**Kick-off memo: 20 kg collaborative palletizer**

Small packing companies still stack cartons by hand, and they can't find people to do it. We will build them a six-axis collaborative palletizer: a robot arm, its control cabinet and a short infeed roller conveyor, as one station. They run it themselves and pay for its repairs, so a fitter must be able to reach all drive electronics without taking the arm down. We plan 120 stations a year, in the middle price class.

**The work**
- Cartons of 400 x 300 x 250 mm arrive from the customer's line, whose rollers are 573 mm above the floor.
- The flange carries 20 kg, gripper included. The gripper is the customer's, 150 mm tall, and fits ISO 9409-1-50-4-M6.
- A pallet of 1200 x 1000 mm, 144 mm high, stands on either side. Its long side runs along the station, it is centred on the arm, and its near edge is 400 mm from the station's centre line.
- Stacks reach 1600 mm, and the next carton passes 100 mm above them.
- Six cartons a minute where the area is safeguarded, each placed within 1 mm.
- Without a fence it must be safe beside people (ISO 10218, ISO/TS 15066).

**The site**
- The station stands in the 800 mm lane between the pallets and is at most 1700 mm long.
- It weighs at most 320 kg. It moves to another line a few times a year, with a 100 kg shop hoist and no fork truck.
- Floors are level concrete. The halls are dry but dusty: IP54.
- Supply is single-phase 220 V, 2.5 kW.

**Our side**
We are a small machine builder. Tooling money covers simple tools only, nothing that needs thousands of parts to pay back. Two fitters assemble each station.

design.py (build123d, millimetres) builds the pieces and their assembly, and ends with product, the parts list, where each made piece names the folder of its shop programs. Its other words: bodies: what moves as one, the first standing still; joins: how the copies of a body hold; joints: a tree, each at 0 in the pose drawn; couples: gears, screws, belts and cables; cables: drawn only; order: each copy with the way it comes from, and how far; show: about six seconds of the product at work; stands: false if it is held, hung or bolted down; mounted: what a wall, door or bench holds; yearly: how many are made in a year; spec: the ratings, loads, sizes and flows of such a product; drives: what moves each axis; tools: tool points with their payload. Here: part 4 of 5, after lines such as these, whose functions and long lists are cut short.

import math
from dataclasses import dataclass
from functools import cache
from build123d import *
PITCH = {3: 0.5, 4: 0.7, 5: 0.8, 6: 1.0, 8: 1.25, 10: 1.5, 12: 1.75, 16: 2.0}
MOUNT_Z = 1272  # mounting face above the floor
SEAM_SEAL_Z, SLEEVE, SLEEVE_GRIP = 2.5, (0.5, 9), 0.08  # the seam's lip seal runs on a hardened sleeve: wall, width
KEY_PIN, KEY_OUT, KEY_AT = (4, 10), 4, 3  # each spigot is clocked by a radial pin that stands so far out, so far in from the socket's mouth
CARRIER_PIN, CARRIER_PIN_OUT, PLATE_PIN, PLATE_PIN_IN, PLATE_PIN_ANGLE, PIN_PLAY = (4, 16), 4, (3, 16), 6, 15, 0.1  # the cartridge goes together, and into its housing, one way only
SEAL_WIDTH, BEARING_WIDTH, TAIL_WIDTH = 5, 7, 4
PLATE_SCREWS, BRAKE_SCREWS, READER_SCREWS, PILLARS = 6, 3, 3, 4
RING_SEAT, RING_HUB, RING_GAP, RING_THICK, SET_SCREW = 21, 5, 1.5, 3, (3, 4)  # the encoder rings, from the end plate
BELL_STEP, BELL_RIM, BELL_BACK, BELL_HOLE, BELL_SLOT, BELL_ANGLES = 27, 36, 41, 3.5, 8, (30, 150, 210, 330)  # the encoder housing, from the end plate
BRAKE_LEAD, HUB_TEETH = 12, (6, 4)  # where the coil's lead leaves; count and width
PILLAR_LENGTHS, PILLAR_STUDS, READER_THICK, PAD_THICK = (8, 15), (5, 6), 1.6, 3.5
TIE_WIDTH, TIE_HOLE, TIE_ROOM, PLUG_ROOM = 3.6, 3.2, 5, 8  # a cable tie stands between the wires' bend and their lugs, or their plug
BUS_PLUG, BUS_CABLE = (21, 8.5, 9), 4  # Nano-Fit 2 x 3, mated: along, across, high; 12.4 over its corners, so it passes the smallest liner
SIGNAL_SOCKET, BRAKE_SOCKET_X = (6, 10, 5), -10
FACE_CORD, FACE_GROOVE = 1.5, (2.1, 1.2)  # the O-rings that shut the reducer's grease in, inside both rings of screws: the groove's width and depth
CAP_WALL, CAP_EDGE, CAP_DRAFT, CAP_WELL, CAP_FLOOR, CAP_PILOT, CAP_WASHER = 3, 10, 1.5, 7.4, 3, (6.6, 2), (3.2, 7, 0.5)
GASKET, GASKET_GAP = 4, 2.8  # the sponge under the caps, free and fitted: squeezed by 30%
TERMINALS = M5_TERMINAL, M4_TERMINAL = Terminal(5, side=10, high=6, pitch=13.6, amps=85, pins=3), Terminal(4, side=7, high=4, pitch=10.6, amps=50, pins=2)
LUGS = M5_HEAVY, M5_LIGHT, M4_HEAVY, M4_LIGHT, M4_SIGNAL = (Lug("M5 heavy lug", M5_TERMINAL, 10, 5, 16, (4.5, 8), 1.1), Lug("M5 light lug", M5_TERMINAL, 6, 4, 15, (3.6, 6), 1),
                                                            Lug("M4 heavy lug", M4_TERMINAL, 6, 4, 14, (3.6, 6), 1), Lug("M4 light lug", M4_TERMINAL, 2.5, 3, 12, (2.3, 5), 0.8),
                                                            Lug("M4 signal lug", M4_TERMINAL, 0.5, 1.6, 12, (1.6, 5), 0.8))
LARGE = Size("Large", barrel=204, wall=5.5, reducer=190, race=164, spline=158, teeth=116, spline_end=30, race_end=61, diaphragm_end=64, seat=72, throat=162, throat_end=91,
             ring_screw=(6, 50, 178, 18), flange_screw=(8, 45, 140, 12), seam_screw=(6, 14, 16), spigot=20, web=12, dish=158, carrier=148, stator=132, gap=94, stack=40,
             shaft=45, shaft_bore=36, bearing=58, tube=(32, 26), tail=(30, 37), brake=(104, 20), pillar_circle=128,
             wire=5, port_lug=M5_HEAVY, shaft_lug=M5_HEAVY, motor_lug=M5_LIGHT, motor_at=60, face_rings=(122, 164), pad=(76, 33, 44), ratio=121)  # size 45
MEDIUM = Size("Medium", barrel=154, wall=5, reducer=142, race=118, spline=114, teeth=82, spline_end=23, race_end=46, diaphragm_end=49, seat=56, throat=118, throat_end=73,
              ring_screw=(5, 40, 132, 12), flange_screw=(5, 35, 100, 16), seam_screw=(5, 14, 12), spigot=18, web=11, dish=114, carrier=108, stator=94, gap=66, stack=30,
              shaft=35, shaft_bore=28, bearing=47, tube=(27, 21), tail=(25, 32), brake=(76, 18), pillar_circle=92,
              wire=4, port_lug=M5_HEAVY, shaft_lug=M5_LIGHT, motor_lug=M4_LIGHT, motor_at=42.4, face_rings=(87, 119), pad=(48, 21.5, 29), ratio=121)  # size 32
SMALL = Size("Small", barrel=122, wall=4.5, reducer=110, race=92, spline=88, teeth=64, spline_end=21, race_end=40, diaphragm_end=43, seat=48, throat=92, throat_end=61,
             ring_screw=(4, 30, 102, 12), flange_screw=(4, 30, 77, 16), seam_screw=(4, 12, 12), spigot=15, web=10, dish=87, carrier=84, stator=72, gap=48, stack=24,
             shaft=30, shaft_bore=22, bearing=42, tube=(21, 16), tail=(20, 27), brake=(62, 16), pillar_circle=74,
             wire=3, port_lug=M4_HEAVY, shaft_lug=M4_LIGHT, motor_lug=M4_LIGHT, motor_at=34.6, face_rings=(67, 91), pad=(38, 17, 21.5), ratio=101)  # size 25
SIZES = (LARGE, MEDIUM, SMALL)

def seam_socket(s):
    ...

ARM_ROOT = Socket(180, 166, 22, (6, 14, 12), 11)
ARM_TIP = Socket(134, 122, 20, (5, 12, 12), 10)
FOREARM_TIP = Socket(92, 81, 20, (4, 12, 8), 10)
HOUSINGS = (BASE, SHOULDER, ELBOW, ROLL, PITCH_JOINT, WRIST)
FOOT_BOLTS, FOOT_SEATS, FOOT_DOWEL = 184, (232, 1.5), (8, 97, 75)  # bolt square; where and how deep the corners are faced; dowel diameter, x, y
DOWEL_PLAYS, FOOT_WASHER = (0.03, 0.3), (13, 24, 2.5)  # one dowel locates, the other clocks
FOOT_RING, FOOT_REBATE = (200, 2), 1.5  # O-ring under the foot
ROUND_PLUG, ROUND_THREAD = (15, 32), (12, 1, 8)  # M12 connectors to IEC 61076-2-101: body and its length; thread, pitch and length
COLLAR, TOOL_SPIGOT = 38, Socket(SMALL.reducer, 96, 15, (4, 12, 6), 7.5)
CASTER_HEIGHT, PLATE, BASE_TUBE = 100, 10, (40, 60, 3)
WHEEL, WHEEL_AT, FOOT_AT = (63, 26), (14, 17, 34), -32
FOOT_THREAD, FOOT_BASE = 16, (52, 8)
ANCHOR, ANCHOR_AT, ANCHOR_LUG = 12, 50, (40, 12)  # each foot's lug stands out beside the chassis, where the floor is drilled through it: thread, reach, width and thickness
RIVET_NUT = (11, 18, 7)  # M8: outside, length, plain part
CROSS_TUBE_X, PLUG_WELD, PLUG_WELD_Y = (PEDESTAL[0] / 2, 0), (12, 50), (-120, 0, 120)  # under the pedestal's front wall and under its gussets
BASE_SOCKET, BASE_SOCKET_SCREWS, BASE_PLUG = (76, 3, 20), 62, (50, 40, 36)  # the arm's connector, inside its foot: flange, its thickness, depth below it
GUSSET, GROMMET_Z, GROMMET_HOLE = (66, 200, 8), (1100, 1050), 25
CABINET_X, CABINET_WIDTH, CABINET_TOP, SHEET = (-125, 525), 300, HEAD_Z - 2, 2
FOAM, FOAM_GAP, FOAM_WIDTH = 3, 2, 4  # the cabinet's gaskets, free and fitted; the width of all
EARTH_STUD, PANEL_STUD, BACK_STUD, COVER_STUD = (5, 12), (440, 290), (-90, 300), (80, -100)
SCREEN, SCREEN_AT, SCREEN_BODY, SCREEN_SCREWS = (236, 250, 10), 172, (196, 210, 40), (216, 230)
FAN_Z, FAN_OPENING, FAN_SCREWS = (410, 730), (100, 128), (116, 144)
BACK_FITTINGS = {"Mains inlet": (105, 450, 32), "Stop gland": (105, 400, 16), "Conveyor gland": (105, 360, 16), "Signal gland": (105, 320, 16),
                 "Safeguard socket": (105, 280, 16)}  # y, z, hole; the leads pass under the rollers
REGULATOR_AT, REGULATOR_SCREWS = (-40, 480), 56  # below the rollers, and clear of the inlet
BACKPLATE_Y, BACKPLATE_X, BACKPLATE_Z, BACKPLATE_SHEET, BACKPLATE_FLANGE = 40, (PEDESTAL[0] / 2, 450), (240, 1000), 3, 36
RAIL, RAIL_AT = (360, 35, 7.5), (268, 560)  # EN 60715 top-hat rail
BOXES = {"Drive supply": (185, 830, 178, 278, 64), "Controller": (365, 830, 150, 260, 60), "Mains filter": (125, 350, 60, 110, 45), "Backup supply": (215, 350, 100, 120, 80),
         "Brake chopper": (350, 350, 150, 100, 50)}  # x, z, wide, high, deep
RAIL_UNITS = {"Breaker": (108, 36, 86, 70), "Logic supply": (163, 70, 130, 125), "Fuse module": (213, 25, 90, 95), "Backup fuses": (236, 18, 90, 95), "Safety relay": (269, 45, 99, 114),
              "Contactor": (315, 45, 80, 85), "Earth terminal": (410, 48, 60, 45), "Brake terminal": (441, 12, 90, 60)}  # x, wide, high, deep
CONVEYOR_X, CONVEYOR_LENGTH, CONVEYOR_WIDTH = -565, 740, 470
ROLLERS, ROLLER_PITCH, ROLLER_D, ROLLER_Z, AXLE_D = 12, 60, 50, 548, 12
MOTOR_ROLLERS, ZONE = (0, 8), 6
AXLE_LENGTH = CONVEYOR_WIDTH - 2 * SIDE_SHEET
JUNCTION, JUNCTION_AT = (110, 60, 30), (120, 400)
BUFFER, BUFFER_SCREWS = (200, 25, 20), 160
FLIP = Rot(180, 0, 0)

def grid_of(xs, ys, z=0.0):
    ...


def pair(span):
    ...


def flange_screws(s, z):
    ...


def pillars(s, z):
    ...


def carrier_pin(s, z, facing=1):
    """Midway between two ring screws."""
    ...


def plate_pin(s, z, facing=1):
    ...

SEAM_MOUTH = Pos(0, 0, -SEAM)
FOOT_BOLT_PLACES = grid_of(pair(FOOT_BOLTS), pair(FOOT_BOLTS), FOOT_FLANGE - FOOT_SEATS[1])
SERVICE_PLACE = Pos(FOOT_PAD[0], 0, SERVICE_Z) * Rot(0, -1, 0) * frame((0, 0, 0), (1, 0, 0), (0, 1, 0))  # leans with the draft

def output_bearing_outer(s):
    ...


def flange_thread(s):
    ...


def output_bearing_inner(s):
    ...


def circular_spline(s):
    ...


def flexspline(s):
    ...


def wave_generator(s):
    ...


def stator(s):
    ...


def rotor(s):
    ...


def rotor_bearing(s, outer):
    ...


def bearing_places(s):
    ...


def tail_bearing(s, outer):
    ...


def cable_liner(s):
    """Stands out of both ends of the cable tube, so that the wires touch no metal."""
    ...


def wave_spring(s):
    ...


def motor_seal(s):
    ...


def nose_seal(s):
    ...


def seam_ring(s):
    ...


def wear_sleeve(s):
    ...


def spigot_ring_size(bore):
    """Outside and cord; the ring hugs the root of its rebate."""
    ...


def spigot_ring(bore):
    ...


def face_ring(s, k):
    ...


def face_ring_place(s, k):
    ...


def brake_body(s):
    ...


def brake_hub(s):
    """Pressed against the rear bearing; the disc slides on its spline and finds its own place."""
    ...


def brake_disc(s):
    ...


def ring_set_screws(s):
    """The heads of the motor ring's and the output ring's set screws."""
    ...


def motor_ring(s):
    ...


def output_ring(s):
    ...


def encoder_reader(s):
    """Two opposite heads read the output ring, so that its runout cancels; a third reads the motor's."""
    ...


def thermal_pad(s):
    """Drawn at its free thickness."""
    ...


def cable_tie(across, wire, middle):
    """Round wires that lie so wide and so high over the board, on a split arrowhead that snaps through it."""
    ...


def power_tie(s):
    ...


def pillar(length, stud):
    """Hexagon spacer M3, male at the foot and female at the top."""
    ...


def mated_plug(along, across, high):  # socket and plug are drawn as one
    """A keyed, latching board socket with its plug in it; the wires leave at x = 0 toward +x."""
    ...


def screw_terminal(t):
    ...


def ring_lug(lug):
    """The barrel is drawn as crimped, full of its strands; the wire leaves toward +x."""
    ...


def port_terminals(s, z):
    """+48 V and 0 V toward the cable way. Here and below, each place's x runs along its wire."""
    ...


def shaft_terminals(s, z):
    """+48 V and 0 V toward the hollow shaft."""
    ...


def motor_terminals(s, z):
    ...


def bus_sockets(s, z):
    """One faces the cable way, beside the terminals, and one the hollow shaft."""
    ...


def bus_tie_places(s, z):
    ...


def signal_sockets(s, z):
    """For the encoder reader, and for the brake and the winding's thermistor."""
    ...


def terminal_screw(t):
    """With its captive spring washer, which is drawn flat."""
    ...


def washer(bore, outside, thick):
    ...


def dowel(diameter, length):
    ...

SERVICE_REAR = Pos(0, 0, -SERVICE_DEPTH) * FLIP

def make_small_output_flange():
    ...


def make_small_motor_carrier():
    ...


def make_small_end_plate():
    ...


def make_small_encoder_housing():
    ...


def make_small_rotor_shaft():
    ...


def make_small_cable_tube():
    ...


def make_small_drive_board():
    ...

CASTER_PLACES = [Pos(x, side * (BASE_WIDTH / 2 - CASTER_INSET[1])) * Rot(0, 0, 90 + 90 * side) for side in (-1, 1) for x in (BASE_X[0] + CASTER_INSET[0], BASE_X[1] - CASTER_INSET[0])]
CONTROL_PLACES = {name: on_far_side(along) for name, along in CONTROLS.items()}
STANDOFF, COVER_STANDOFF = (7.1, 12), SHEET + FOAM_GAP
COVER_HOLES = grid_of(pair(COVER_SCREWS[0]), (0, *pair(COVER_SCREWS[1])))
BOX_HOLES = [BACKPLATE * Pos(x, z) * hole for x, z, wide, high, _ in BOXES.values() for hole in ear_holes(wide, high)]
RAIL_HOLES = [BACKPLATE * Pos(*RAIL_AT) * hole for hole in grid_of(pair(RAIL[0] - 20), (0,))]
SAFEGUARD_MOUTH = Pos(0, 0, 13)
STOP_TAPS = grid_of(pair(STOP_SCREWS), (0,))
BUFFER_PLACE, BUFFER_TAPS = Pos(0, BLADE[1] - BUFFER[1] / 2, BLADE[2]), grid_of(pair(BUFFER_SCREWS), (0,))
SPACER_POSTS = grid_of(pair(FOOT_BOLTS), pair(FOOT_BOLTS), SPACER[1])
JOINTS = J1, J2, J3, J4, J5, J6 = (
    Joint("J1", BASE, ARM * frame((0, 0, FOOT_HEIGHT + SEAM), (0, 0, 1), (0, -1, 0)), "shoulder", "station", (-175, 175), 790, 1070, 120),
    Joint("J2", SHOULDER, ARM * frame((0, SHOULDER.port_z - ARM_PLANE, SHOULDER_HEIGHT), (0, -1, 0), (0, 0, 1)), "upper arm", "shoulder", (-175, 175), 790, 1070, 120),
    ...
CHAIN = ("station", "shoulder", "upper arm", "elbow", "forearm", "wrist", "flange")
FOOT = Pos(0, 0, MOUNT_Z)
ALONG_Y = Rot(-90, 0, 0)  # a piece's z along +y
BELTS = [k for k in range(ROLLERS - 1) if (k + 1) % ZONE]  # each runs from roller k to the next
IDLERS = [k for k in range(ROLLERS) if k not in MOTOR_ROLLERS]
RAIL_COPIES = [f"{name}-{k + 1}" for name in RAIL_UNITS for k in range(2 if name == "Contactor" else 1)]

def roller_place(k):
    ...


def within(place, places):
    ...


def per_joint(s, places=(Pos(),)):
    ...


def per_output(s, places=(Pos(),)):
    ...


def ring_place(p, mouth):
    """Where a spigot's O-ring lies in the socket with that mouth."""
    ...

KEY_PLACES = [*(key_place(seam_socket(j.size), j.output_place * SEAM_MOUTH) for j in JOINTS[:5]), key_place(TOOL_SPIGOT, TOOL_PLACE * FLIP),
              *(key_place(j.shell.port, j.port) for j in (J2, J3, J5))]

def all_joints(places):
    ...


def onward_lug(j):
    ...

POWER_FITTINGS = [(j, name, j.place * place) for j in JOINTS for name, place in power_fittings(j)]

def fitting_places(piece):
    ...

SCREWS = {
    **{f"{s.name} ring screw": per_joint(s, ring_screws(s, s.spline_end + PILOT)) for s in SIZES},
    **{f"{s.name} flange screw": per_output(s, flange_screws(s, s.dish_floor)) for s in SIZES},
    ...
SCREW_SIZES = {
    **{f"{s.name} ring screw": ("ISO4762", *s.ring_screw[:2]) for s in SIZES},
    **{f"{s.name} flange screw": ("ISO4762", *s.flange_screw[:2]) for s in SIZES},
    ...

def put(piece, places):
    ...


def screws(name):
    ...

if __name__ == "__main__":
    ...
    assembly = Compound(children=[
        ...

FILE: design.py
        *put(tail_bearing(MEDIUM, False), per_joint(MEDIUM)),  # Medium tail bearing inner ring
        *put(thermal_pad(MEDIUM), per_joint(MEDIUM)),  # Medium thermal pad
        *put(power_tie(MEDIUM), fitting_places("Medium cable tie")),  # Medium cable tie
        *put(face_ring(MEDIUM, 0), per_joint(MEDIUM, [face_ring_place(MEDIUM, 0)])),  # Medium flange ring
        *put(face_ring(MEDIUM, 1), per_joint(MEDIUM, [face_ring_place(MEDIUM, 1)])),  # Medium carrier ring
        *screws("Medium ring screw"),  # Medium ring screw
        *screws("Medium flange screw"),  # Medium flange screw
        *screws("Medium seam screw"),  # Medium seam screw
        J5.output_place * make_small_output_flange(),  # Small output flange-1
        *put(make_small_motor_carrier(), per_joint(SMALL)),  # Small motor carrier
        *put(make_small_end_plate(), per_joint(SMALL)),  # Small end plate
        *put(make_small_encoder_housing(), per_joint(SMALL)),  # Small encoder housing
        *put(make_small_rotor_shaft(), per_joint(SMALL)),  # Small rotor shaft
        *put(make_small_cable_tube(), per_joint(SMALL)),  # Small cable tube
        *put(make_small_drive_board(), per_joint(SMALL, [Pos(0, 0, SMALL.board)])),  # Small drive board
        *put(output_bearing_outer(SMALL), per_joint(SMALL)),  # Small output bearing outer ring
        *put(output_bearing_inner(SMALL), per_output(SMALL)),  # Small output bearing inner ring
        *put(circular_spline(SMALL), per_output(SMALL)),  # Small circular spline
        *put(flexspline(SMALL), per_joint(SMALL)),  # Small flexspline
        *put(wave_generator(SMALL), per_joint(SMALL)),  # Small wave generator
        *put(stator(SMALL), per_joint(SMALL)),  # Small stator
        *put(rotor(SMALL), per_joint(SMALL)),  # Small rotor
        *put(wave_spring(SMALL), per_joint(SMALL)),  # Small wave spring
        *put(motor_seal(SMALL), per_joint(SMALL)),  # Small motor seal
        *put(nose_seal(SMALL), per_joint(SMALL)),  # Small nose seal
        *put(seam_ring(SMALL), per_joint(SMALL)),  # Small seam ring
        *put(wear_sleeve(SMALL), per_joint(SMALL)),  # Small wear sleeve
        *put(cable_liner(SMALL), per_joint(SMALL)),  # Small cable liner
        ring_place(seam_socket(SMALL), J5.place * SEAM_MOUTH) * spigot_ring(SMALL.reducer),  # Small spigot ring-1
        *put(brake_body(SMALL), per_joint(SMALL)),  # Small brake
        *put(brake_disc(SMALL), per_joint(SMALL)),  # Small brake disc
        *put(brake_hub(SMALL), per_joint(SMALL)),  # Small brake hub
        *put(motor_ring(SMALL), per_joint(SMALL)),  # Small motor encoder ring
        *put(output_ring(SMALL), [j.ring_place for j in JOINTS if j.size is SMALL]),  # Small output encoder ring
        *put(encoder_reader(SMALL), per_joint(SMALL)),  # Small encoder reader
        *put(rotor_bearing(SMALL, True), per_joint(SMALL, bearing_places(SMALL))),  # Small rotor bearing outer ring
        *put(rotor_bearing(SMALL, False), per_joint(SMALL, bearing_places(SMALL))),  # Small rotor bearing inner ring
        *put(tail_bearing(SMALL, True), per_joint(SMALL)),  # Small tail bearing outer ring
        *put(tail_bearing(SMALL, False), per_joint(SMALL)),  # Small tail bearing inner ring
        *put(thermal_pad(SMALL), per_joint(SMALL)),  # Small thermal pad
        *put(power_tie(SMALL), fitting_places("Small cable tie")),  # Small cable tie
        *put(face_ring(SMALL, 0), per_joint(SMALL, [face_ring_place(SMALL, 0)])),  # Small flange ring
        *put(face_ring(SMALL, 1), per_joint(SMALL, [face_ring_place(SMALL, 1)])),  # Small carrier ring
        *screws("Small ring screw"),  # Small ring screw
        *screws("Small flange screw"),  # Small flange screw
        *screws("Small seam screw"),  # Small seam screw
        *put(mated_plug(*SIGNAL_SOCKET), all_joints(lambda s: signal_sockets(s, s.board_top))),  # Signal plug
        *put(mated_plug(*BUS_PLUG), all_joints(lambda s: bus_sockets(s, s.board_top))),  # Bus plug
        *put(cable_tie(BUS_CABLE, BUS_CABLE, BUS_PLUG[2] / 2), all_joints(lambda s: bus_tie_places(s, s.board_top))),  # Bus tie
        *put(screw_terminal(M5_TERMINAL), fitting_places("M5 terminal")),  # M5 terminal
        *put(screw_terminal(M4_TERMINAL), fitting_places("M4 terminal")),  # M4 terminal
        *put(ring_lug(M5_HEAVY), fitting_places("M5 heavy lug")),  # M5 heavy lug
        *put(ring_lug(M5_LIGHT), fitting_places("M5 light lug")),  # M5 light lug
        *put(ring_lug(M4_HEAVY), fitting_places("M4 heavy lug")),  # M4 heavy lug
        *put(ring_lug(M4_LIGHT), fitting_places("M4 light lug")),  # M4 light lug
        *put(ring_lug(M4_SIGNAL), fitting_places("M4 signal lug")),  # M4 signal lug
        *put(terminal_screw(M5_TERMINAL), fitting_places("M5 terminal screw")),  # M5 terminal screw
        *put(terminal_screw(M4_TERMINAL), fitting_places("M4 terminal screw")),  # M4 terminal screw
        *put(pillar(PILLAR_LENGTHS[0], PILLAR_STUDS[0]), all_joints(lambda s: pillars(s, s.bell_rim))),  # Board pillar
        *put(pillar(PILLAR_LENGTHS[1], PILLAR_STUDS[1]), all_joints(lambda s: pillars(s, s.board_top))),  # Cap pillar
        *put(dowel(*KEY_PIN), KEY_PLACES),  # Key pin
        *put(dowel(*CARRIER_PIN), all_joints(lambda s: carrier_pin(s, s.seat + CARRIER_PIN_OUT - CARRIER_PIN[1]))),  # Carrier pin
        *put(dowel(*PLATE_PIN), all_joints(lambda s: plate_pin(s, s.carrier_end - PLATE_PIN_IN))),  # Plate pin
        *screws("Encoder housing screw"),  # Encoder housing screw
        *screws("Reader screw"),  # Reader screw
        *screws("Ring set screw"),  # Ring set screw
        *screws("End plate screw"),  # End plate screw
        *screws("Brake screw"),  # Brake screw
        *put(washer(*CAP_WASHER), all_joints(lambda s: pillars(s, s.pillar_top + CAP_FLOOR))),  # Cap washer
        *screws("Cap screw"),  # Cap screw
        *screws("Arm root screw"),  # Arm root screw
        *screws("Arm tip screw"),  # Arm tip screw
        *screws("Forearm screw"),  # Forearm screw
        *screws("Tool flange screw"),  # Tool flange screw
        *screws("Service socket screw"),  # Service socket screw
        *put(washer(*FOOT_WASHER), within(FOOT, FOOT_BOLT_PLACES)),  # Foot washer
        *screws("Foot bolt"),  # Foot bolt
    ])


# ================================================================ the product
def xyz(v):
    return [round(c, 3) for c in Vector(v)]


def numbered(piece, count, first=0):
    return [f"{piece}-{first + k + 1}" for k in range(count)]


def every(screw_name):
    return numbered(screw_name, len(SCREWS[screw_name]))


def own(j, piece, count=1):
    """A joint's copies of a piece that comes in its size."""
    names = numbered(f"{j.size.name} {piece}", count, j.number % 2 * count)
    return names if count > 1 else names[0]


def common(j, piece, count):
    """A joint's copies of a piece that all joints share."""
    return numbered(piece, count, j.number * count)


def fitted(j, kind=""):
    """A joint's copies of the power fittings whose names end so."""
    names = [name for _, name, _ in POWER_FITTINGS]
    return [f"{name}-{names[:k + 1].count(name)}" for k, (joint, name, _) in enumerate(POWER_FITTINGS) if joint is j and name.endswith(kind)]


def skin(j, piece):
    return f"{j.shell.name} {piece}-1"


def flange_of(j):
    return "Wrist collar-1" if j is J6 else own(j, "output flange")


def roller(k, part=""):
    kind, group = ("Motor roller", MOTOR_ROLLERS) if k in MOTOR_ROLLERS else ("Roller", IDLERS)
    return f"{kind}{part}-{group.index(k) + 1}"


# ---------------------------------------------------------------- pieces
WHITE, BLACK, DARK, GREY, PALE, TAN = "#f4f4f4 paint", "#141414 plastic", "#333436 paint", "#a9aaab paint", "#dcdcdc paint", "#9a8c62 paint"
ALLOY, CASTING, STEEL, TOUGH_STEEL, SHEET_STEEL = "aluminium 6061-T6", "aluminium A356", "mild steel S235", "alloy steel 42CrMo4", "steel DC01"
# The foundry heat-treats the castings to T6 before they are machined; that step is not listed
FLANGE_STOCK = {LARGE: (TOUGH_STEEL, "blackened steel"), MEDIUM: (ALLOY, "aluminium"), SMALL: (ALLOY, "aluminium")}  # the large flanges bear the whole arm's moment on short threads


def made(name, material, finish, **more):
    return {name: {"folder": name.lower().replace(" ", "_"), "material": material, "finish": finish, **more}}


def bought(name, what, finish, grams, material="steel", **more):
    return {name: {"bought": what, "finish": finish, "material": material, "grams": grams, **more}}


def bought_ring(name, outside, cord):
    return {name: {"bought": f"ORING {outside - 2 * cord:g}x{cord}"}}


def bought_dowel(name, diameter, length):
    return {name: {"bought": f"ISO2338 {diameter}x{length}"}}


def thread_of(place, d, length, male=False, pitch=None):
    """A thread that runs from a place into the material."""
    return {"male": male, "d": d, "pitch": pitch or PITCH[d], "from": xyz(place.position), "to": xyz((place * Pos(0, 0, -length)).position)}


def tapped(places, d, length):
    return [thread_of(place, d, length) for place in places]


def round_thread(place, male=False):
    d, pitch, length = ROUND_THREAD
    return thread_of(place, d, length + (0 if male else 2), male, pitch)


# Names and grams: reducer (outer ring, inner ring, circular spline, flexspline, wave generator), motor (stator, rotor), brake, rotor bearing, tail bearing.
# The reducers are ordered with a ground recess and a pin hole in the flexspline's rim; the large one with its outer bolt circle on 178 for the usual 180, so that the screw heads pass the housing's bore.
CATALOGUE = {
    LARGE: ("size 45, 120:1", (1750, 2050, 1400, 550, 1180), "48 V 2.1 kW 8.5 Nm, 132 x 40, bore 94", (2220, 1470), "14 Nm", 1050, "6809", 40, "6706"),
    MEDIUM: ("size 32, 120:1", (760, 850, 600, 250, 330), "48 V 1.1 kW 2.9 Nm, 94 x 30, bore 66", (880, 490), "5 Nm", 470, "6807", 28, "6705"),
    SMALL: ("size 25, 100:1", (380, 390, 260, 100, 150), "48 V 400 W 1.3 Nm, 72 x 24, bore 48", (460, 180), "2 Nm", 260, "6806", 24, "6704")}
TIE_UNIT = f"push-mount cable tie {TIE_WIDTH} wide on a stand-off, for a {TIE_HOLE} hole"


def module_pieces(s):
    code, gear, motor, motor_grams, torque, brake, bearing, bearing_grams, tail = CATALOGUE[s]
    n, reducer, disc_brake = s.name, f"hat-type strain wave reducer {code}, with crossed roller bearing, its oil seal and the O-rings between its own rings", f"spring-applied disc brake 24 V {torque}"
    ball_bearing, thin_bearing = f"ball bearing {bearing}-2RS, {s.shaft} x {s.bearing} x {BEARING_WIDTH}", f"ball bearing {tail}-2RS, {s.tail[0]} x {s.tail[1]} x {TAIL_WIDTH}"
    motor_kit, head, disc, hub = f"frameless motor kit {motor}, with winding thermistor", ring_set_screws(s), brake // 20, s.shaft + 2
    return {
        **made(f"{n} output flange", *FLANGE_STOCK[s]), **made(f"{n} motor carrier", ALLOY, "aluminium"), **made(f"{n} end plate", ALLOY, "aluminium"), **made(f"{n} encoder housing", ALLOY, "aluminium"),
        **made(f"{n} rotor shaft", TOUGH_STEEL, "steel"), **made(f"{n} cable tube", ALLOY, "aluminium"), **made(f"{n} drive board", "FR4", "green plastic"),
        **bought(f"{n} output bearing outer ring", reducer, "steel", gear[0]),
        **bought(f"{n} output bearing inner ring", reducer, "steel", gear[1], threads=tapped(flange_screws(s, s.spline_end), s.flange_screw[0], flange_thread(s))),
        **bought(f"{n} circular spline", reducer, "blackened steel", gear[2]), **bought(f"{n} flexspline", reducer, "steel", gear[3]), **bought(f"{n} wave generator", reducer, "steel", gear[4]),
        **bought(f"{n} stator", motor_kit, "copper", motor_grams[0]), **bought(f"{n} rotor", motor_kit, "blackened steel", motor_grams[1]),
        **bought(f"{n} rotor bearing outer ring", ball_bearing, "steel", bearing_grams / 2), **bought(f"{n} rotor bearing inner ring", ball_bearing, "steel", bearing_grams / 2),
        **bought(f"{n} wave spring", f"wave spring washer for bearing {bearing}, 0.6 thick, 2 mm free", "blackened steel", round(s.bearing / 40, 1), "spring steel"),
        **bought(f"{n} motor seal", f"shaft seal {s.shaft} x {s.seal} x {SEAL_WIDTH}", "black rubber", 4, "rubber NBR"),
        **bought(f"{n} nose seal", f"shaft seal {s.shaft - 3} x {s.seal - 3} x {SEAL_WIDTH}", "black rubber", 4, "rubber NBR"),
        **bought(f"{n} tail bearing outer ring", thin_bearing, "steel", s.tail[0] / 8), **bought(f"{n} tail bearing inner ring", thin_bearing, "steel", s.tail[0] / 8),
        **bought(f"{n} seam ring", f"shaft seal {s.land} x {s.reducer} x {SEAL_WIDTH}", "black rubber", s.reducer // 9, "rubber NBR"), **bought_ring(f"{n} spigot ring", *spigot_ring_size(s.reducer)),
        **bought(f"{n} wear sleeve", f"shaft wear sleeve, hardened and plunge ground, {s.land - 2 * SLEEVE[0]:g} x {s.land} x {SLEEVE[1]}", "steel", s.land // 9, "stainless steel 420"),
        **bought(f"{n} cable liner", f"polyamide tube {s.tube[1]} x 1, cut to length", "white plastic", s.tube[1] // 2, "PA12"),
        **bought(f"{n} cable tie", TIE_UNIT, BLACK, 0.8, "PA6"),
        **bought_ring(f"{n} flange ring", s.face_rings[0] + 2 * FACE_CORD, FACE_CORD), **bought_ring(f"{n} carrier ring", s.face_rings[1] + 2 * FACE_CORD, FACE_CORD),
        **bought(f"{n} thermal pad", f"self-adhesive thermal gap pad 6 W/mK, {s.pad[0]} x {s.pad[2] - s.pad[1]:g} x {PAD_THICK}", "grey rubber", round(s.pad[0] * (s.pad[2] - s.pad[1]) / 90, 1), "silicone"),
        **bought(f"{n} brake", disc_brake, "blackened steel", brake - disc - hub), **bought(f"{n} brake disc", disc_brake, "steel", disc), **bought(f"{n} brake hub", disc_brake, "steel", hub),
        **bought(f"{n} motor encoder ring", f"magnetic encoder ring on a set-screw hub, bore {s.shaft - 3}", "blackened steel", s.shaft + 30, threads=tapped([head[0] * Pos(0, 0, 10)], SET_SCREW[0], 14)),
        **bought(f"{n} output encoder ring", f"absolute magnetic encoder ring, 20 bit, on a set-screw hub, bore {s.tail[0]}", "blackened steel", s.shaft, threads=tapped(head[1:], *SET_SCREW)),
        **bought(f"{n} encoder reader", f"dual-track encoder reader 5 V, two heads on the absolute track, {s.reader_d} mm", "green plastic", s.reader_d // 5, "FR4")}


def merged(*tables):
    return {name: entry for table in tables for name, entry in table.items()}


SCREW_FINISH = {**dict.fromkeys(SCREWS, "zinc steel"), **dict.fromkeys(("Arm root screw", "Arm tip screw", "Forearm screw", "Tool flange screw"), WHITE),
                **dict.fromkeys(("Cap screw", "Fan screw", *(f"{s.name} {kind} screw" for s in SIZES for kind in ("ring", "flange"))), "blackened steel")}
SCREEN_UNIT, CASTER_UNIT = "touch panel 12 in, 24 V 12 W, with gasket and brass inserts", "caster 63 mm, 150 kg, with levelling bracket for 500 kg"
STOP_UNIT = "emergency stop button in a box with gland, latching, two break contacts 24 V"
BASE_UNIT = "heavy-duty connector, 2 x 70 A and 24 x 6 A: flange socket and latching side-entry plug with cable clamp"
ROLLER_UNIT, MOTOR_ROLLER_UNIT = "conveyor roller 50 x 464, sleeved, two grooves", "motor roller 50 x 464, 24 V 50 W, gear motor 30:1 and driver inside"
AXLE_THREADS = tapped([Pos(0, 0, AXLE_LENGTH / 2), Pos(0, 0, -AXLE_LENGTH / 2) * FLIP], 8, 16)
PIECES = merged(
    *map(module_pieces, SIZES),
    *(made(f"{h.name} housing", CASTING, WHITE) for h in HOUSINGS), *(made(f"{h.name} cap", "PC-ABS", BLACK) for h in HOUSINGS),
    *(bought(f"{h.name} gasket", f"self-adhesive EPDM sponge strip {FOAM_WIDTH} x {GASKET}", "black rubber", 3, "foam") for h in HOUSINGS),
    *(made(name, CASTING, WHITE) for name in ("Arm foot", "Upper arm", "Forearm")), made("Wrist collar", ALLOY, WHITE), made("Tool flange", ALLOY, "#5f5f66 anodised aluminium"),
    *(bought(name, f"hexagon spacer M3 x {length}, male-female", "brass", length / 5, "brass", threads=[thread_of(Pos(), 3, stud, True), thread_of(Pos(0, 0, length), 3, min(7, length - 2.5))])
      for name, length, stud in zip(("Board pillar", "Cap pillar"), PILLAR_LENGTHS, PILLAR_STUDS)),
    *(bought_ring(f"{name} ring", *spigot_ring_size(p.bore)) for name, p in (("Arm root", ARM_ROOT), ("Arm tip", ARM_TIP), ("Forearm", FOREARM_TIP), ("Tool flange", TOOL_SPIGOT))),
    bought_ring("Foot ring", FOOT_RING[0] + 2 * FOOT_RING[1], FOOT_RING[1]), {"Cap washer": {"bought": "NYLON M3", "finish": BLACK}, "Foot washer": {"bought": "ISO7089 M12", "finish": "zinc steel"}},
    bought_dowel("Dowel", FOOT_DOWEL[0], 20), bought_dowel("Key pin", *KEY_PIN), bought_dowel("Carrier pin", *CARRIER_PIN), bought_dowel("Plate pin", *PLATE_PIN),
    bought("Signal plug", "keyed signal connector, six poles, 2 A, mated", "white plastic", 1, "PA6"),
    bought("Bus plug", "Nano-Fit 2 x 3 right-angle header with its keyed, latching plug, 2.5 pitch, 6 A a pole, mated", BLACK, 2, "PA6 V0"), bought("Bus tie", TIE_UNIT, BLACK, 0.5, "PA6"),
    *(bought(t.name, f"REDCUBE THR screw terminal M{t.thread}, {t.amps} A, {t.side} x {t.side} x {t.high}", "nickel", round(t.side ** 2 * t.high / 140, 1), "brass", threads=tapped([Pos(0, 0, t.high)], t.thread, t.high)) for t in TERMINALS),
    *(bought(f"{t.name} screw", f"socket head screw M{t.thread} x {t.high + 2} with captive spring washer", "zinc steel", round(t.thread ** 3 / 40, 1), threads=[thread_of(Pos(), t.thread, t.high + 1, True)]) for t in TERMINALS),
    *(bought(lug.name, f"ring cable lug DIN 46234, M{lug.terminal.thread}, {lug.section} mm2", "copper", round(0.2 + lug.section / 4.5, 1), "copper") for lug in LUGS),
    bought("Tool socket", "sealed panel socket M8, four poles, 24 V 4 A", "nickel", 6, "brass", threads=[thread_of(Pos(), 8, 8, True, 1)]),
    bought("Service socket", "feed-through flange socket with gasket, IP67 unmated, for CANopen and 24 V, M12 at the rear", "#8a8a8c paint", 40, "zinc", inside="#5a1414 plastic", threads=[round_thread(SERVICE_REAR)]),
    bought("Service plug", "cable plug M12, five poles, 24 V 4 A", BLACK, 14, "PA6", threads=[round_thread(Pos(), True)]),
    bought("Safeguard socket", "sealed panel socket M12, twelve poles, 24 V 1.5 A, for an M16 hole", "nickel", 18, "brass", threads=[thread_of(Pos(), 16, 8, True, 1.5), round_thread(SAFEGUARD_MOUTH)]),
    bought("Bridging plug", "sealed bridging plug M12, twelve poles, with lanyard", "yellow plastic", 16, "PA6", threads=[round_thread(Pos(), True)]),
    *(made(name, STEEL, TAN) for name in ("Floor plate", "Base side tube", "Base end tube", "Base cross tube", "Deck", "Pedestal", "Pedestal gusset", "Head plate")),
    made("Mounting plate", STEEL, "zinc steel"), made("Outrigger beam", STEEL, PALE), made("Backplate", "galvanised steel DX51D", "zinc steel"),
    *(made(name, SHEET_STEEL, DARK) for name in ("Hood", "Back sheet", "Back cover", "Side frame", "Far side frame")), made("Side panel", SHEET_STEEL, GREY), made("Panel rim", STEEL, GREY),
    made("Near side plate", STEEL, GREY), made("Far side plate", STEEL, GREY), made("Side guide", "phenolic laminate", "#744a24 plastic"), made("Stop beam", STEEL, GREY), made("Stop blade", STEEL, GREY),
    *(made(name, STEEL, PALE) for name in ("Leg", "Leg brace", "Leg plate", "Leg gusset", "Conveyor tie", "Spacer shelf", "Spacer plate", "Spacer post")),
    {"Lock nut": {"bought": f"ISO4035 M{FOOT_THREAD}"}, "Clinch standoff": {"bought": f"STANDOFF M5x{STANDOFF[1]}"}, "Cover standoff": {"bought": f"STANDOFF M4x{COVER_STANDOFF}"},
     "Clinch nut": {"bought": "CLINCH M4"}, "Earth stud": {"bought": f"STUD M{EARTH_STUD[0]}x{EARTH_STUD[1]}"}, "Earth nut": {"bought": f"ISO4032 M{EARTH_STUD[0]}"}},
    *(bought(f"{name} gasket", f"self-adhesive EPDM sponge strip {FOAM_WIDTH} x {FOAM}", "black rubber", grams, "foam") for name, grams in (("Panel", 6), ("Cover", 2), ("Top", 2))),
    bought("Vent membrane", "self-adhesive venting membrane on a polyester carrier", BLACK, 2, "PET"), bought("Strap lug", "ring cable lug M5, 2.5 mm2", "copper", 0.5, "copper"),
    bought("Rivet nut", "rivet nut M8, flush head, for 4 mm walls", "zinc steel", 6, threads=[thread_of(Pos(0, 0, -RIVET_NUT[2]), 8, RIVET_NUT[1] - RIVET_NUT[2])]),
    bought("Grommet", "push-in grommet 25 for 6 mm walls", "black rubber", 3, "rubber EPDM"),
    bought("Caster fork", CASTER_UNIT, "zinc steel", 620, threads=[thread_of(Pos(0, FOOT_AT, CASTER_HEIGHT), FOOT_THREAD, 34)]), bought("Caster wheel", CASTER_UNIT, "white plastic", 110, "PA6"),
    bought("Levelling foot", "bolt-down levelling foot M16, 52 mm, teardrop base with one anchor hole, 5 kN in tension", "zinc steel", 470, threads=[thread_of(Pos(0, 0, CASTER_HEIGHT - 10), FOOT_THREAD, 62, True)]),
    bought("Floor anchor", f"wedge anchor M{ANCHOR} x 120 for concrete, with washer and nut, 12 kN in tension", "zinc steel", 50),  # grams above the floor
    bought("Star knob", "star knob M8 x 30", BLACK, 32, "PA6-GF30", threads=[thread_of(Pos(), 8, 30, True)]),
    bought("Beam plug", "ribbed tube plug 60 x 60", "#c8c8c8 plastic", 16, "HDPE"), bought("Leg plug", "ribbed tube plug 40 x 30", "#dcdcdc plastic", 7, "HDPE"),
    bought("Earth lug", "ring cable lug M6, 2.5 mm2", "copper", 0.7, "copper"), bought("DIN rail", "top-hat rail EN 60715, 35 x 7.5", "zinc steel", 110),
    bought("Drive supply", "power supply 220 V to 48 V 62 A, 3000 W, with soft start, current limit and fan", "aluminium", 4000, "aluminium"),
    bought("Controller", "robot controller 24 V 30 W, CANopen, 16 inputs, 16 outputs", "#3c4046 paint", 1500, "aluminium"),
    bought("Mains filter", "mains filter 250 V 20 A", "zinc steel", 500), bought("Brake chopper", "brake chopper 54 V with 300 W resistor", "aluminium", 900, "aluminium"),
    bought("Breaker", "two-pole circuit breaker C20 with rail clip", "white plastic", 220, "PA6 V0"), bought("Logic supply", "power supply 220 V to 24 V 20 A with rail clip", "aluminium", 1300, "aluminium"),
    bought("Safety relay", "configurable safety relay 24 V, PL e: six two-channel inputs, four safe outputs with delay, monitored reset, feedback loop, CANopen Safety, with rail clip", "yellow plastic", 300, "PA6 V0"),
    bought("Fuse module", "electronic fuse module 24 V, eight ways of 1 to 6 A, with rail clip", "grey plastic", 150, "PA6 V0"),
    bought("Backup fuses", "electronic fuse module 24 V, four ways of 1 to 6 A, with rail clip", "grey plastic", 100, "PA6 V0"),
    bought("Brake terminal", "two-tier terminal block 24 V with a 6 A blocking diode in each tier, with rail clip", "grey plastic", 40, "PA6 V0"),
    bought("Backup supply", "DC UPS 24 V 15 A with sealed lead battery 1.2 Ah and its fuse", "#3c4046 paint", 1700),
    bought("Base socket", BASE_UNIT, "#8a8a8c paint", 160, "aluminium"), bought("Base plug", BASE_UNIT, "#8a8a8c paint", 140, "aluminium"),
    bought("Carton buffer", f"rubber buffer rail {BUFFER[0]} x {BUFFER[1]} x {BUFFER[2]} on a steel strip with two M6 nuts", "black rubber", 200, "rubber NBR", threads=tapped([tap * FLIP for tap in BUFFER_TAPS], 6, 11.5)),
    *(bought(name, what, finish, 30, "PA6", threads=[thread_of(Pos(), 22, 16, True, 1.5)]) for name, what, finish in (
        ("Panel stop button", "emergency stop operator 22 mm, latching", "red plastic"), ("Release button", "key-operated push button 22 mm, spring return", "blue plastic"),
        ("Reset button", "push button 22 mm, spring return", "white plastic"))),
    *(bought(name, f"contact block 24 V 6 A, two {kind} contacts, with ring nut", BLACK, 35, "PA6 V0", threads=[thread_of(Pos(), 22, 16, pitch=1.5)]) for name, kind in (("Stop contacts", "break"), ("Release contacts", "make"), ("Reset contacts", "make"))),
    bought("Contactor", "four-pole contactor 25 A with mirror contact, coil 24 V, with rail clip", "grey plastic", 520, "PA6 V0"), bought("Earth terminal", "earth terminal block, nine ways, with rail clip", "green plastic", 130, "PA6 V0"),
    bought("Screen", SCREEN_UNIT, "#ecebe6 plastic", 1500, "PC-ABS", threads=tapped([hole * FLIP for hole in grid_of(*map(pair, SCREEN_SCREWS))], 4, 7)), bought("Screen glass", SCREEN_UNIT, "#2646b4 plastic", 220, "glass"),
    *(bought(name, f"filter fan 120 mm, 24 V 5 W, 100 m3/h, {way}, with gasket", "#b4b4b4 plastic", 420, "ABS V0", threads=tapped(grid_of(*map(pair, FAN_SCREWS)), 4, 10))
      for name, way in (("Filter fan", "blowing in"), ("Exhaust fan", "blowing out"))),
    bought("Stop box", STOP_UNIT, "yellow plastic", 150, "PC", threads=tapped([tap * FLIP for tap in STOP_TAPS], 4, 11)), bought("Stop button", STOP_UNIT, "red plastic", 25, "PA6"),
    bought("Isolator knob", "rotary operator 22 mm, lockable", "red plastic", 35, "PA6", threads=[thread_of(Pos(), 22, 16, True, 1.5)]),
    bought("Isolator", "two-pole main switch 250 V 25 A, with ring nut", BLACK, 110, "PA6 V0", threads=[thread_of(Pos(), 22, 16, pitch=1.5)]),
    bought("Mains inlet", "panel inlet M32, three poles, 250 V 25 A", BLACK, 45, "PA6 V0", threads=[thread_of(Pos(), 32, 16, True, 1.5)]),
    bought("Inlet nut", "lock nut M32 x 1.5", BLACK, 5, "PA6", threads=[thread_of(Pos(0, 0, 7), 32, 7, pitch=1.5)]),
    bought("Cable gland", "cable gland M16 x 1.5", "grey plastic", 7, "PA6", threads=[thread_of(Pos(), 16, 8, True, 1.5)]),
    bought("Gland nut", "lock nut M16 x 1.5", "grey plastic", 2, "PA6", threads=[thread_of(Pos(0, 0, 5), 16, 5, pitch=1.5)]),
    bought("Air regulator", "filter regulator 0.8 MPa with 10 mm push-in ports, for the gripper's air", "aluminium", 290, "aluminium", threads=tapped([hole * FLIP for hole in grid_of(pair(REGULATOR_SCREWS), (0,))], 4, 7)),
    bought("Roller", ROLLER_UNIT, "#c6b070 plastic", 950), bought("Roller axle", ROLLER_UNIT, "zinc steel", 420, threads=AXLE_THREADS),
    bought("Motor roller", MOTOR_ROLLER_UNIT, "#c4c450 plastic", 1000), bought("Motor roller axle", MOTOR_ROLLER_UNIT, "zinc steel", 1500, threads=AXLE_THREADS),
    bought("Roller belt", "endless round belt 4 mm, polyurethane, 235 long before stretching", "#3aa0c8 plastic", 4, "TPU"),
    bought("Photo eye", "diffuse photoelectric sensor 24 V", "#6c6c6c plastic", 15, "ABS"),
    bought("Junction box", "conveyor zone module 24 V 6 A, two motors, two sensors", "grey plastic", 200, "PC", threads=tapped([hole * FLIP for hole in grid_of(pair(JUNCTION[0] - 20), (0,))], 4, 11)),

    {name: {"bought": f"{standard} M{thread}x{length}", "finish": SCREW_FINISH[name]} for name, (standard, thread, length) in SCREW_SIZES.items()})


# ---------------------------------------------------------------- bodies and joins
def held_parts(j):
    return [skin(j, "housing"), skin(j, "gasket"), skin(j, "cap"),
            *(own(j, p) for p in ("motor carrier", "end plate", "encoder housing", "output bearing outer ring", "flexspline", "stator", "wave spring", "motor seal", "seam ring", "brake",
                                  "tail bearing outer ring", "encoder reader", "thermal pad", "drive board", "carrier ring")),
            *own(j, "rotor bearing outer ring", 2), *fitted(j), *own(j, "ring screw", j.size.ring_screw[3]),
            *(c for p, count in (("Signal plug", 2), ("Bus plug", 2), ("Bus tie", 2), ("Carrier pin", 1), ("Plate pin", 1), ("End plate screw", PLATE_SCREWS), ("Brake screw", BRAKE_SCREWS), ("Reader screw", READER_SCREWS),
                                 ("Encoder housing screw", len(BELL_ANGLES))) for c in common(j, p, count)),
            *(c for p in ("Board pillar", "Cap pillar", "Cap washer", "Cap screw") for c in common(j, p, PILLARS))]


def output_parts(j):
    return [flange_of(j), *(own(j, p) for p in ("output bearing inner ring", "circular spline", "cable tube", "cable liner", "nose seal", "flange ring", "wear sleeve", "output encoder ring", "tail bearing inner ring")),
            *common(j, "Key pin", 1), common(j, "Ring set screw", 2)[1],
            *own(j, "flange screw", j.size.flange_screw[3]), *([own(j, "spigot ring"), *own(j, "seam screw", j.size.seam_screw[2])] if j is not J6 else every("Tool flange screw"))]


def rotor_parts(j):
    return [*(own(j, p) for p in ("rotor shaft", "rotor", "wave generator", "brake hub", "brake disc", "motor encoder ring")), *own(j, "rotor bearing inner ring", 2), common(j, "Ring set screw", 2)[0]]


def soldered(j):
    return [*fitted(j, "terminal"), *common(j, "Bus plug", 2), *common(j, "Signal plug", 2)]


def ties(j):
    return [*fitted(j, "tie"), *common(j, "Bus tie", 2)]


def module_joins(j):
    shaft, carrier, bell, board, flange = own(j, "rotor shaft"), own(j, "motor carrier"), own(j, "encoder housing"), own(j, "drive board"), flange_of(j)
    return [[own(j, "stator"), carrier, "glue"], [own(j, "rotor"), shaft, "glue"], [own(j, "tail bearing outer ring"), bell, "glue"], [own(j, "thermal pad"), bell, "glue"],
            *([part, shaft, "press"] for part in (own(j, "wave generator"), own(j, "brake hub"), *own(j, "rotor bearing inner ring", 2))),
            *([part, carrier, "press"] for part in (own(j, "motor seal"), *common(j, "Carrier pin", 1), *common(j, "Plate pin", 1))),
            *([own(j, part), flange, "press"] for part in ("nose seal", "cable tube", "wear sleeve")), [*common(j, "Key pin", 1), "Tool flange-1" if j is J6 else flange, "press"],
            [own(j, "cable liner"), own(j, "cable tube"), "glue"], [own(j, "seam ring"), skin(j, "housing"), "press"], *([tie, board, "snap"] for tie in ties(j)),
            *([plug, board, "solder"] for plug in soldered(j)), [skin(j, "gasket"), skin(j, "housing"), "glue"]]


ROOT_KEY, TIP_KEY, FOREARM_KEY = numbered("Key pin", 3, len(JOINTS))
LINK_PARTS = {"station": ["Deck-1"], "upper arm": ["Upper arm-1", "Arm root ring-1", "Arm tip ring-1", ROOT_KEY, TIP_KEY, *every("Arm root screw"), *every("Arm tip screw")],
              "forearm": ["Forearm-1", "Forearm ring-1", FOREARM_KEY, *every("Forearm screw")], "flange": ["Tool flange-1", "Tool flange ring-1", "Tool socket-1"]}
BODIES = {
    **{link: [*LINK_PARTS.get(link, ()), *(c for j in JOINTS if j.holder == link for c in held_parts(j)), *(c for j in JOINTS if j.output == link for c in output_parts(j))] for link in CHAIN},
    **{j.rotor: rotor_parts(j) for j in JOINTS},
    **{f"roller {k + 1}": [roller(k)] for k in range(ROLLERS)},
    **{f"wheel {k + 1}": [f"Caster wheel-{k + 1}"] for k in range(len(CASTER_PLACES))}}
BASE_TUBES = [*numbered("Base side tube", 2), *numbered("Base end tube", 2)]
CROSS_TUBES, SIDE_FRAMES = numbered("Base cross tube", len(CROSS_TUBE_X)), ("Side frame-1", "Far side frame-1")
EARTHED = ("Side panel-1", "Side panel-2", "Back cover-1", "Back sheet-1")
CLINCH_NUTS = numbered("Clinch nut", len(BOX_HOLES + RAIL_HOLES))
# The chassis is MIG welded upside down on its deck and closed by the floor plate; the leg frames are MIG welded, the cabinet and its panels TIG welded and dressed; a bead of sealant joins the cabinet to the deck
JOINS = [
    *(join for j in JOINTS for join in module_joins(j)), [ROOT_KEY, "Upper arm-1", "press"], [TIP_KEY, "Upper arm-1", "press"], [FOREARM_KEY, "Forearm-1", "press"],
    *([tube, plate, "weld"] for tube in BASE_TUBES + CROSS_TUBES for plate in ("Floor plate-1", "Deck-1")), ["Conveyor tie-1", "Leg brace-2", "weld"],
    ["Spacer shelf-1", "Leg brace-1", "weld"], *([post, "Spacer plate-1", "weld"] for post in numbered("Spacer post", len(SPACER_POSTS))),
    *([side, end, "weld"] for side in BASE_TUBES[:2] for end in BASE_TUBES[2:] + CROSS_TUBES),
    ["Pedestal-1", "Deck-1", "weld"], ["Head plate-1", "Pedestal-1", "weld"], *([web, other, "weld"] for web in numbered("Pedestal gusset", 2) for other in ("Pedestal-1", "Deck-1")),
    *([dowel, "Mounting plate-1", "press"] for dowel in numbered("Dowel", 2)), *([grommet, "Pedestal-1", "snap"] for grommet in numbered("Grommet", 2)),
    *([plug, "Outrigger beam-1", "press"] for plug in numbered("Beam plug", 2)), *([unit, "DIN rail-1", "clamp"] for unit in RAIL_COPIES),
    *([nut, "Outrigger beam-1", "crimp"] for nut in numbered("Rivet nut", 2)), *([nut, "Backplate-1", "press"] for nut in CLINCH_NUTS),
    *([f"Earth stud-{k}", sheet, "press"] for k, sheet in enumerate(EARTHED, 1)), *([standoff, "Back sheet-1", "press"] for standoff in numbered("Cover standoff", len(COVER_HOLES))),
    *([f"Panel gasket-{k}", side, "glue"] for k, side in enumerate(SIDE_FRAMES, 1)), ["Cover gasket-1", "Back sheet-1", "glue"], ["Top gasket-1", "Hood-1", "glue"], ["Vent membrane-1", "Hood-1", "glue"],
    *([sheet, "Deck-1", "glue"] for sheet in ("Hood-1", "Back sheet-1", *SIDE_FRAMES)),
    ["Screen glass-1", "Screen-1", "glue"], ["Hood-1", "Back sheet-1", "weld"], *([side, sheet, "weld"] for side in SIDE_FRAMES for sheet in ("Hood-1", "Back sheet-1")),
    *([standoff, SIDE_FRAMES[k // 8], "press"] for k, standoff in enumerate(numbered("Clinch standoff", 16))), *([f"Panel rim-{k}", f"Side panel-{k}", "weld"] for k in (1, 2)),
    *([f"{part}-{k}", f"Leg-{k}", how] for k in range(1, 5) for part, how in (("Leg plate", "weld"), ("Leg gusset", "weld"), ("Leg plug", "press"))),
    *([f"Leg gusset-{k}", f"Leg plate-{k}", "weld"] for k in range(1, 5)), *([f"Leg brace-{(k + 1) // 2}", f"Leg-{k}", "weld"] for k in range(1, 5))]


# ---------------------------------------------------------------- joints and drives
def hinge(name, on, moves, place, **more):
    return {"name": name, "type": "hinge", "on": on, "moves": moves, "at": xyz(place.position), "axis": xyz(place.z_axis.direction), **more}


def belt_couple(belt, k):
    """Each belt passes the drive on, away from its zone's motor roller."""
    driver, follower = (k, k + 1) if k >= MOTOR_ROLLERS[k // ZONE] else (k + 1, k)
    return {"follows": f"roller {follower + 1}", "drive": f"roller {driver + 1}", "between": [roller(follower), roller(driver)], "belt": f"Roller belt-{belt + 1}"}


# The ranges are the arm's own; the controller keeps it off the cabinet, the conveyor and the floor
HINGES = [
    *(hinge(j.name, CHAIN[j.number], CHAIN[j.number + 1], j.place * Pos(0, 0, (j.size.spline_end + j.size.race_end) / 2), range=list(j.travel)) for j in JOINTS),
    *(hinge(j.rotor, j.holder, j.rotor, j.place * Pos(0, 0, j.size.stack_start)) for j in JOINTS),
    *(hinge(f"roller {k + 1}", "station", f"roller {k + 1}", roller_place(k)) for k in range(ROLLERS)),
    *(hinge(f"wheel {k + 1}", "station", f"wheel {k + 1}", place * Pos(*WHEEL_AT) * ALONG_Y) for k, place in enumerate(CASTER_PLACES))]
COUPLES = [
    *({"follows": j.rotor, "drive": j.name, "ratio": j.size.ratio * (1 if j.holder == CHAIN[j.number] else -1), "between": [own(j, "wave generator"), own(j, "circular spline" if j.holder == CHAIN[j.number] else "flexspline")], "unit": True} for j in JOINTS),
    *sorted((belt_couple(belt, k) for belt, k in enumerate(BELTS)), key=lambda c: min(abs(int(c["drive"].split()[1]) - 1 - m) for m in MOTOR_ROLLERS))]
# Rated torque is the motor's times the ratio at 80% efficiency, or the reducer's limit if that is less; the peak is the reducer's.
DRIVES = [
    *({"joint": j.name, "by": [own(j, "stator"), own(j, "rotor")], "rated": j.rated, "peak": j.peak, "speed": j.speed, "brake": True} for j in JOINTS),
    *({"joint": f"roller {k + 1}", "by": [roller(k, " axle"), roller(k)], "rated": 2, "peak": 5, "speed": 1150, "brake": False} for k in MOTOR_ROLLERS)]


# ---------------------------------------------------------------- wiring
def run(body, corners, radius, place=Pos()):
    """A cable's points and directions along straight legs with round bends."""
    points = [(place * Pos(*corner)).position for corner in corners]
    ways = [(b - a).normalized() for a, b in zip(points, points[1:])]
    stations = [(points[0], ways[0])]
    for corner, before, after in zip(points[1:], ways, ways[1:]):
        reach = radius * math.tan(math.radians(before.get_angle(after)) / 2)
        stations += [(corner - before * reach, before), (corner + after * reach, after)]
    stations.append((points[-1], ways[-1]))
    return [[body, xyz(p), xyz(way)] for k, (p, way) in enumerate(stations) if not k or (p - stations[k - 1][0]).length > 0.5]


def backward(stations):
    return [[body, point, [-c for c in way]] for body, point, way in stations[::-1]]


def cable(d, colour, stations):
    return {"d": d, "finish": f"{colour} rubber", "through": stations}


def lug_end(lug, place):
    return tuple((place * Pos(lug.length, 0, lug.terminal.high + lug.axis)).position)


def plug_end(place):
    return tuple((place * Pos(0, 0, BUS_PLUG[2] / 2)).position)


def through_shaft(j, lane):
    s, row = j.size, lane * 1.5 * j.size.wire
    x, y, z = lug_end(onward_lug(j), shaft_terminals(s, s.board_top)[lane < 0]) if lane else plug_end(bus_sockets(s, s.board_top)[1])
    return run(j.holder, [(x, y, z), (0, y, z) if lane else (x, 0, z), (0, row, s.track - 12), (0, row, s.plate_end)], s.bend, j.place)


def through_port(j, lane):
    """The port's terminals mirror the shaft's, so that the wires lie untwisted in the middle of the joint's travel; the bus passes behind the red wire."""
    s, row, low = j.size, -lane * 1.5 * j.size.wire, max(j.shell.port_z, j.size.throat_end + j.size.wire)
    x, y, z = lug_end(j.port_lug, port_terminals(s, s.board_top)[lane < 0]) if lane else plug_end(bus_sockets(s, s.board_top)[0])
    down = s.lane + (0 if lane else s.wire + 1)
    return run(j.holder, [(x, y, z), (down, y, z), (down, row, low), (s.lane + s.wire + s.bend + 2, row, low)], s.bend, j.place)


def harness(first, second, wire):
    """+48 V, bus and 0 V from one drive board to the next; the three may cross over in the long links."""
    cables = []
    for lane, colour in ((1, "red"), (0, "purple"), (-1, "black")):
        near, far = first(lane), backward(second(lane))
        (a, b), (a0, b0) = (Vector(near[-1][1]), Vector(far[0][1])), (Vector(first(0)[-1][1]), Vector(second(0)[-1][1]))
        crossing = [[near[-1][0], xyz((a0 + b0) / 2 + Vector(near[-1][2]).cross(a - a0)), xyz((b - a).normalized())]] if (a - a0).dot(b - b0) < -1 else []
        cables.append(cable(wire if lane else BUS_CABLE, colour, near + crossing + far))
    return cables


def phase_wire(j, side, colour):
    s, d, low = j.size, j.size.wire - 1, j.size.stack_end + 2
    (x, y, z), start, bend = lug_end(s.motor_lug, motor_terminals(s, s.board_top)[side + 1]), side * 1.2 * s.wire, 3 * d + 1
    return cable(d, colour, run(j.holder, [(start, s.stator / 2 - 3, low), (start, y + bend + 1, low), (x, y + bend + 1, z), (x, y, z)], bend, j.place))


def module_cables(j):
    s, edge, low, x = j.size, j.size.board_d / 2, j.size.stack_end + 2, BRAKE_SOCKET_X
    top, coil, head, way = s.board_top + SIGNAL_SOCKET[2] / 2, s.plate_end + BRAKE_LEAD, 3 - s.reader_d / 2, s.ring_seat + 2.5
    return [*(phase_wire(j, side, colour) for side, colour in ((-1, "brown"), (0, "black"), (1, "grey"))),
            cable(2.5, "blue", run(j.holder, [(0, -s.brake[0] / 2, coil), (0, -s.lane, coil), (x + 1.5, -s.lane, top), (x + 1.5, -s.mouth, top)], 7.5, j.place)),
            cable(1.5, "white", run(j.holder, [(-3, 3 - s.stator / 2, low), (-3, -s.lane, low), (x - 2.5, -s.lane, top), (x - 2.5, -s.mouth, top)], 10, j.place)),
            cable(1.5, "grey", run(j.holder, [(head, 0, s.reader - 3), (head, 0, way), (-edge - 8, 0, way), (-edge - 8, 0, top), (1 - edge, 0, top)], 5, j.place))]


def terminal(name, dx=0, dz=0):
    """A point on the front of a unit on the backplate."""
    x, z, deep = (*BOXES[name][:2], BOXES[name][4]) if name in BOXES else (RAIL_UNITS[name][0], RAIL_AT[1], RAIL_UNITS[name][3])
    return (x + dx, BACKPLATE_Y - deep, z + dz)


WIRING_Y = -115  # the wires lie in front of the controls


def wired(start, *beyond, d=4, colour="black"):
    """From a terminal forward to the wiring plane, and on by the corners given."""
    return cable(d, colour, run("station", [start, (start[0], WIRING_Y, start[2]), *beyond], 4 * d))


def jumper(start, end, **look):
    return wired(start, (end[0], WIRING_Y, end[2]), end, **look)


def up_the_pedestal(start, y, way, **look):
    """From a terminal through one of the pedestal's grommets to the underside of the base socket."""
    z, x = GROMMET_Z[way], 20 * way
    return cable(stations=run("station", [start, (start[0], WIRING_Y, start[2]), (start[0], WIRING_Y, 1020 - 10 * way), (180 + 20 * way, y, 1030 - 15 * way), (130, y, z), (x, y, z), (x, y, MOUNT_Z - BASE_SOCKET[2])], 4 * look["d"]), **look)


LOOP, LOOP_RISE, PLUG_OUTLET = 80, 33, BASE_SOCKET[1] + BASE_PLUG[2] - 12  # both leads of the base plug lie slack in the foot, so that the arm can be hoisted by up to 200 with the plug in; the spacer frame then carries the foot


def out_of_the_plug(lane):
    x, levels = lane * 1.5 * LARGE.wire, [PLUG_OUTLET + k * LOOP_RISE for k in range(3)]
    corners = [(BASE_PLUG[1] / 2, levels[0]), (LOOP, levels[0]), (LOOP, levels[1]), (-LOOP, levels[1]), (-LOOP, levels[2]), (0, levels[2]), (0, levels[2] + 19)]
    return run("station", [(x, y, z) for y, z in corners], LOOP_RISE / 2 - 0.5, FOOT)


def service_lead():
    """Once round the foot's floor, beside the harness, to its own plug."""
    x, end = BASE_PLUG[0] / 2 - 6, (SERVICE_PLACE * SERVICE_REAR * Pos(0, 0, ROUND_PLUG[1])).position
    corners = [(x, BASE_PLUG[1] / 2, PLUG_OUTLET), (x, LOOP + 5, PLUG_OUTLET), (LOOP - 6, 45, 14), (LOOP - 6, -45, 14), (x, -LOOP - 5, end.Z), (x, 0, end.Z), tuple(end)]
    return cable(4, "grey", run("station", corners, 14, FOOT))


def behind(control, x, y, depth):
    """A point on or near the block of one of the controls in the far side frame."""
    return tuple((CONTROL_PLACES[control] * Pos(x, y, -SHEET - depth)).position)


def fitting(name, depth, dy=0, dz=0):
    y, z, _ = BACK_FITTINGS[name]
    return (CABINET_X[0] + depth, y + dy, z + dz)


def conveyor_port(dx, dz):
    return (CONVEYOR_X + JUNCTION_AT[0] + dx, AXLE_LENGTH / 2 - JUNCTION[2], JUNCTION_AT[1] + dz)
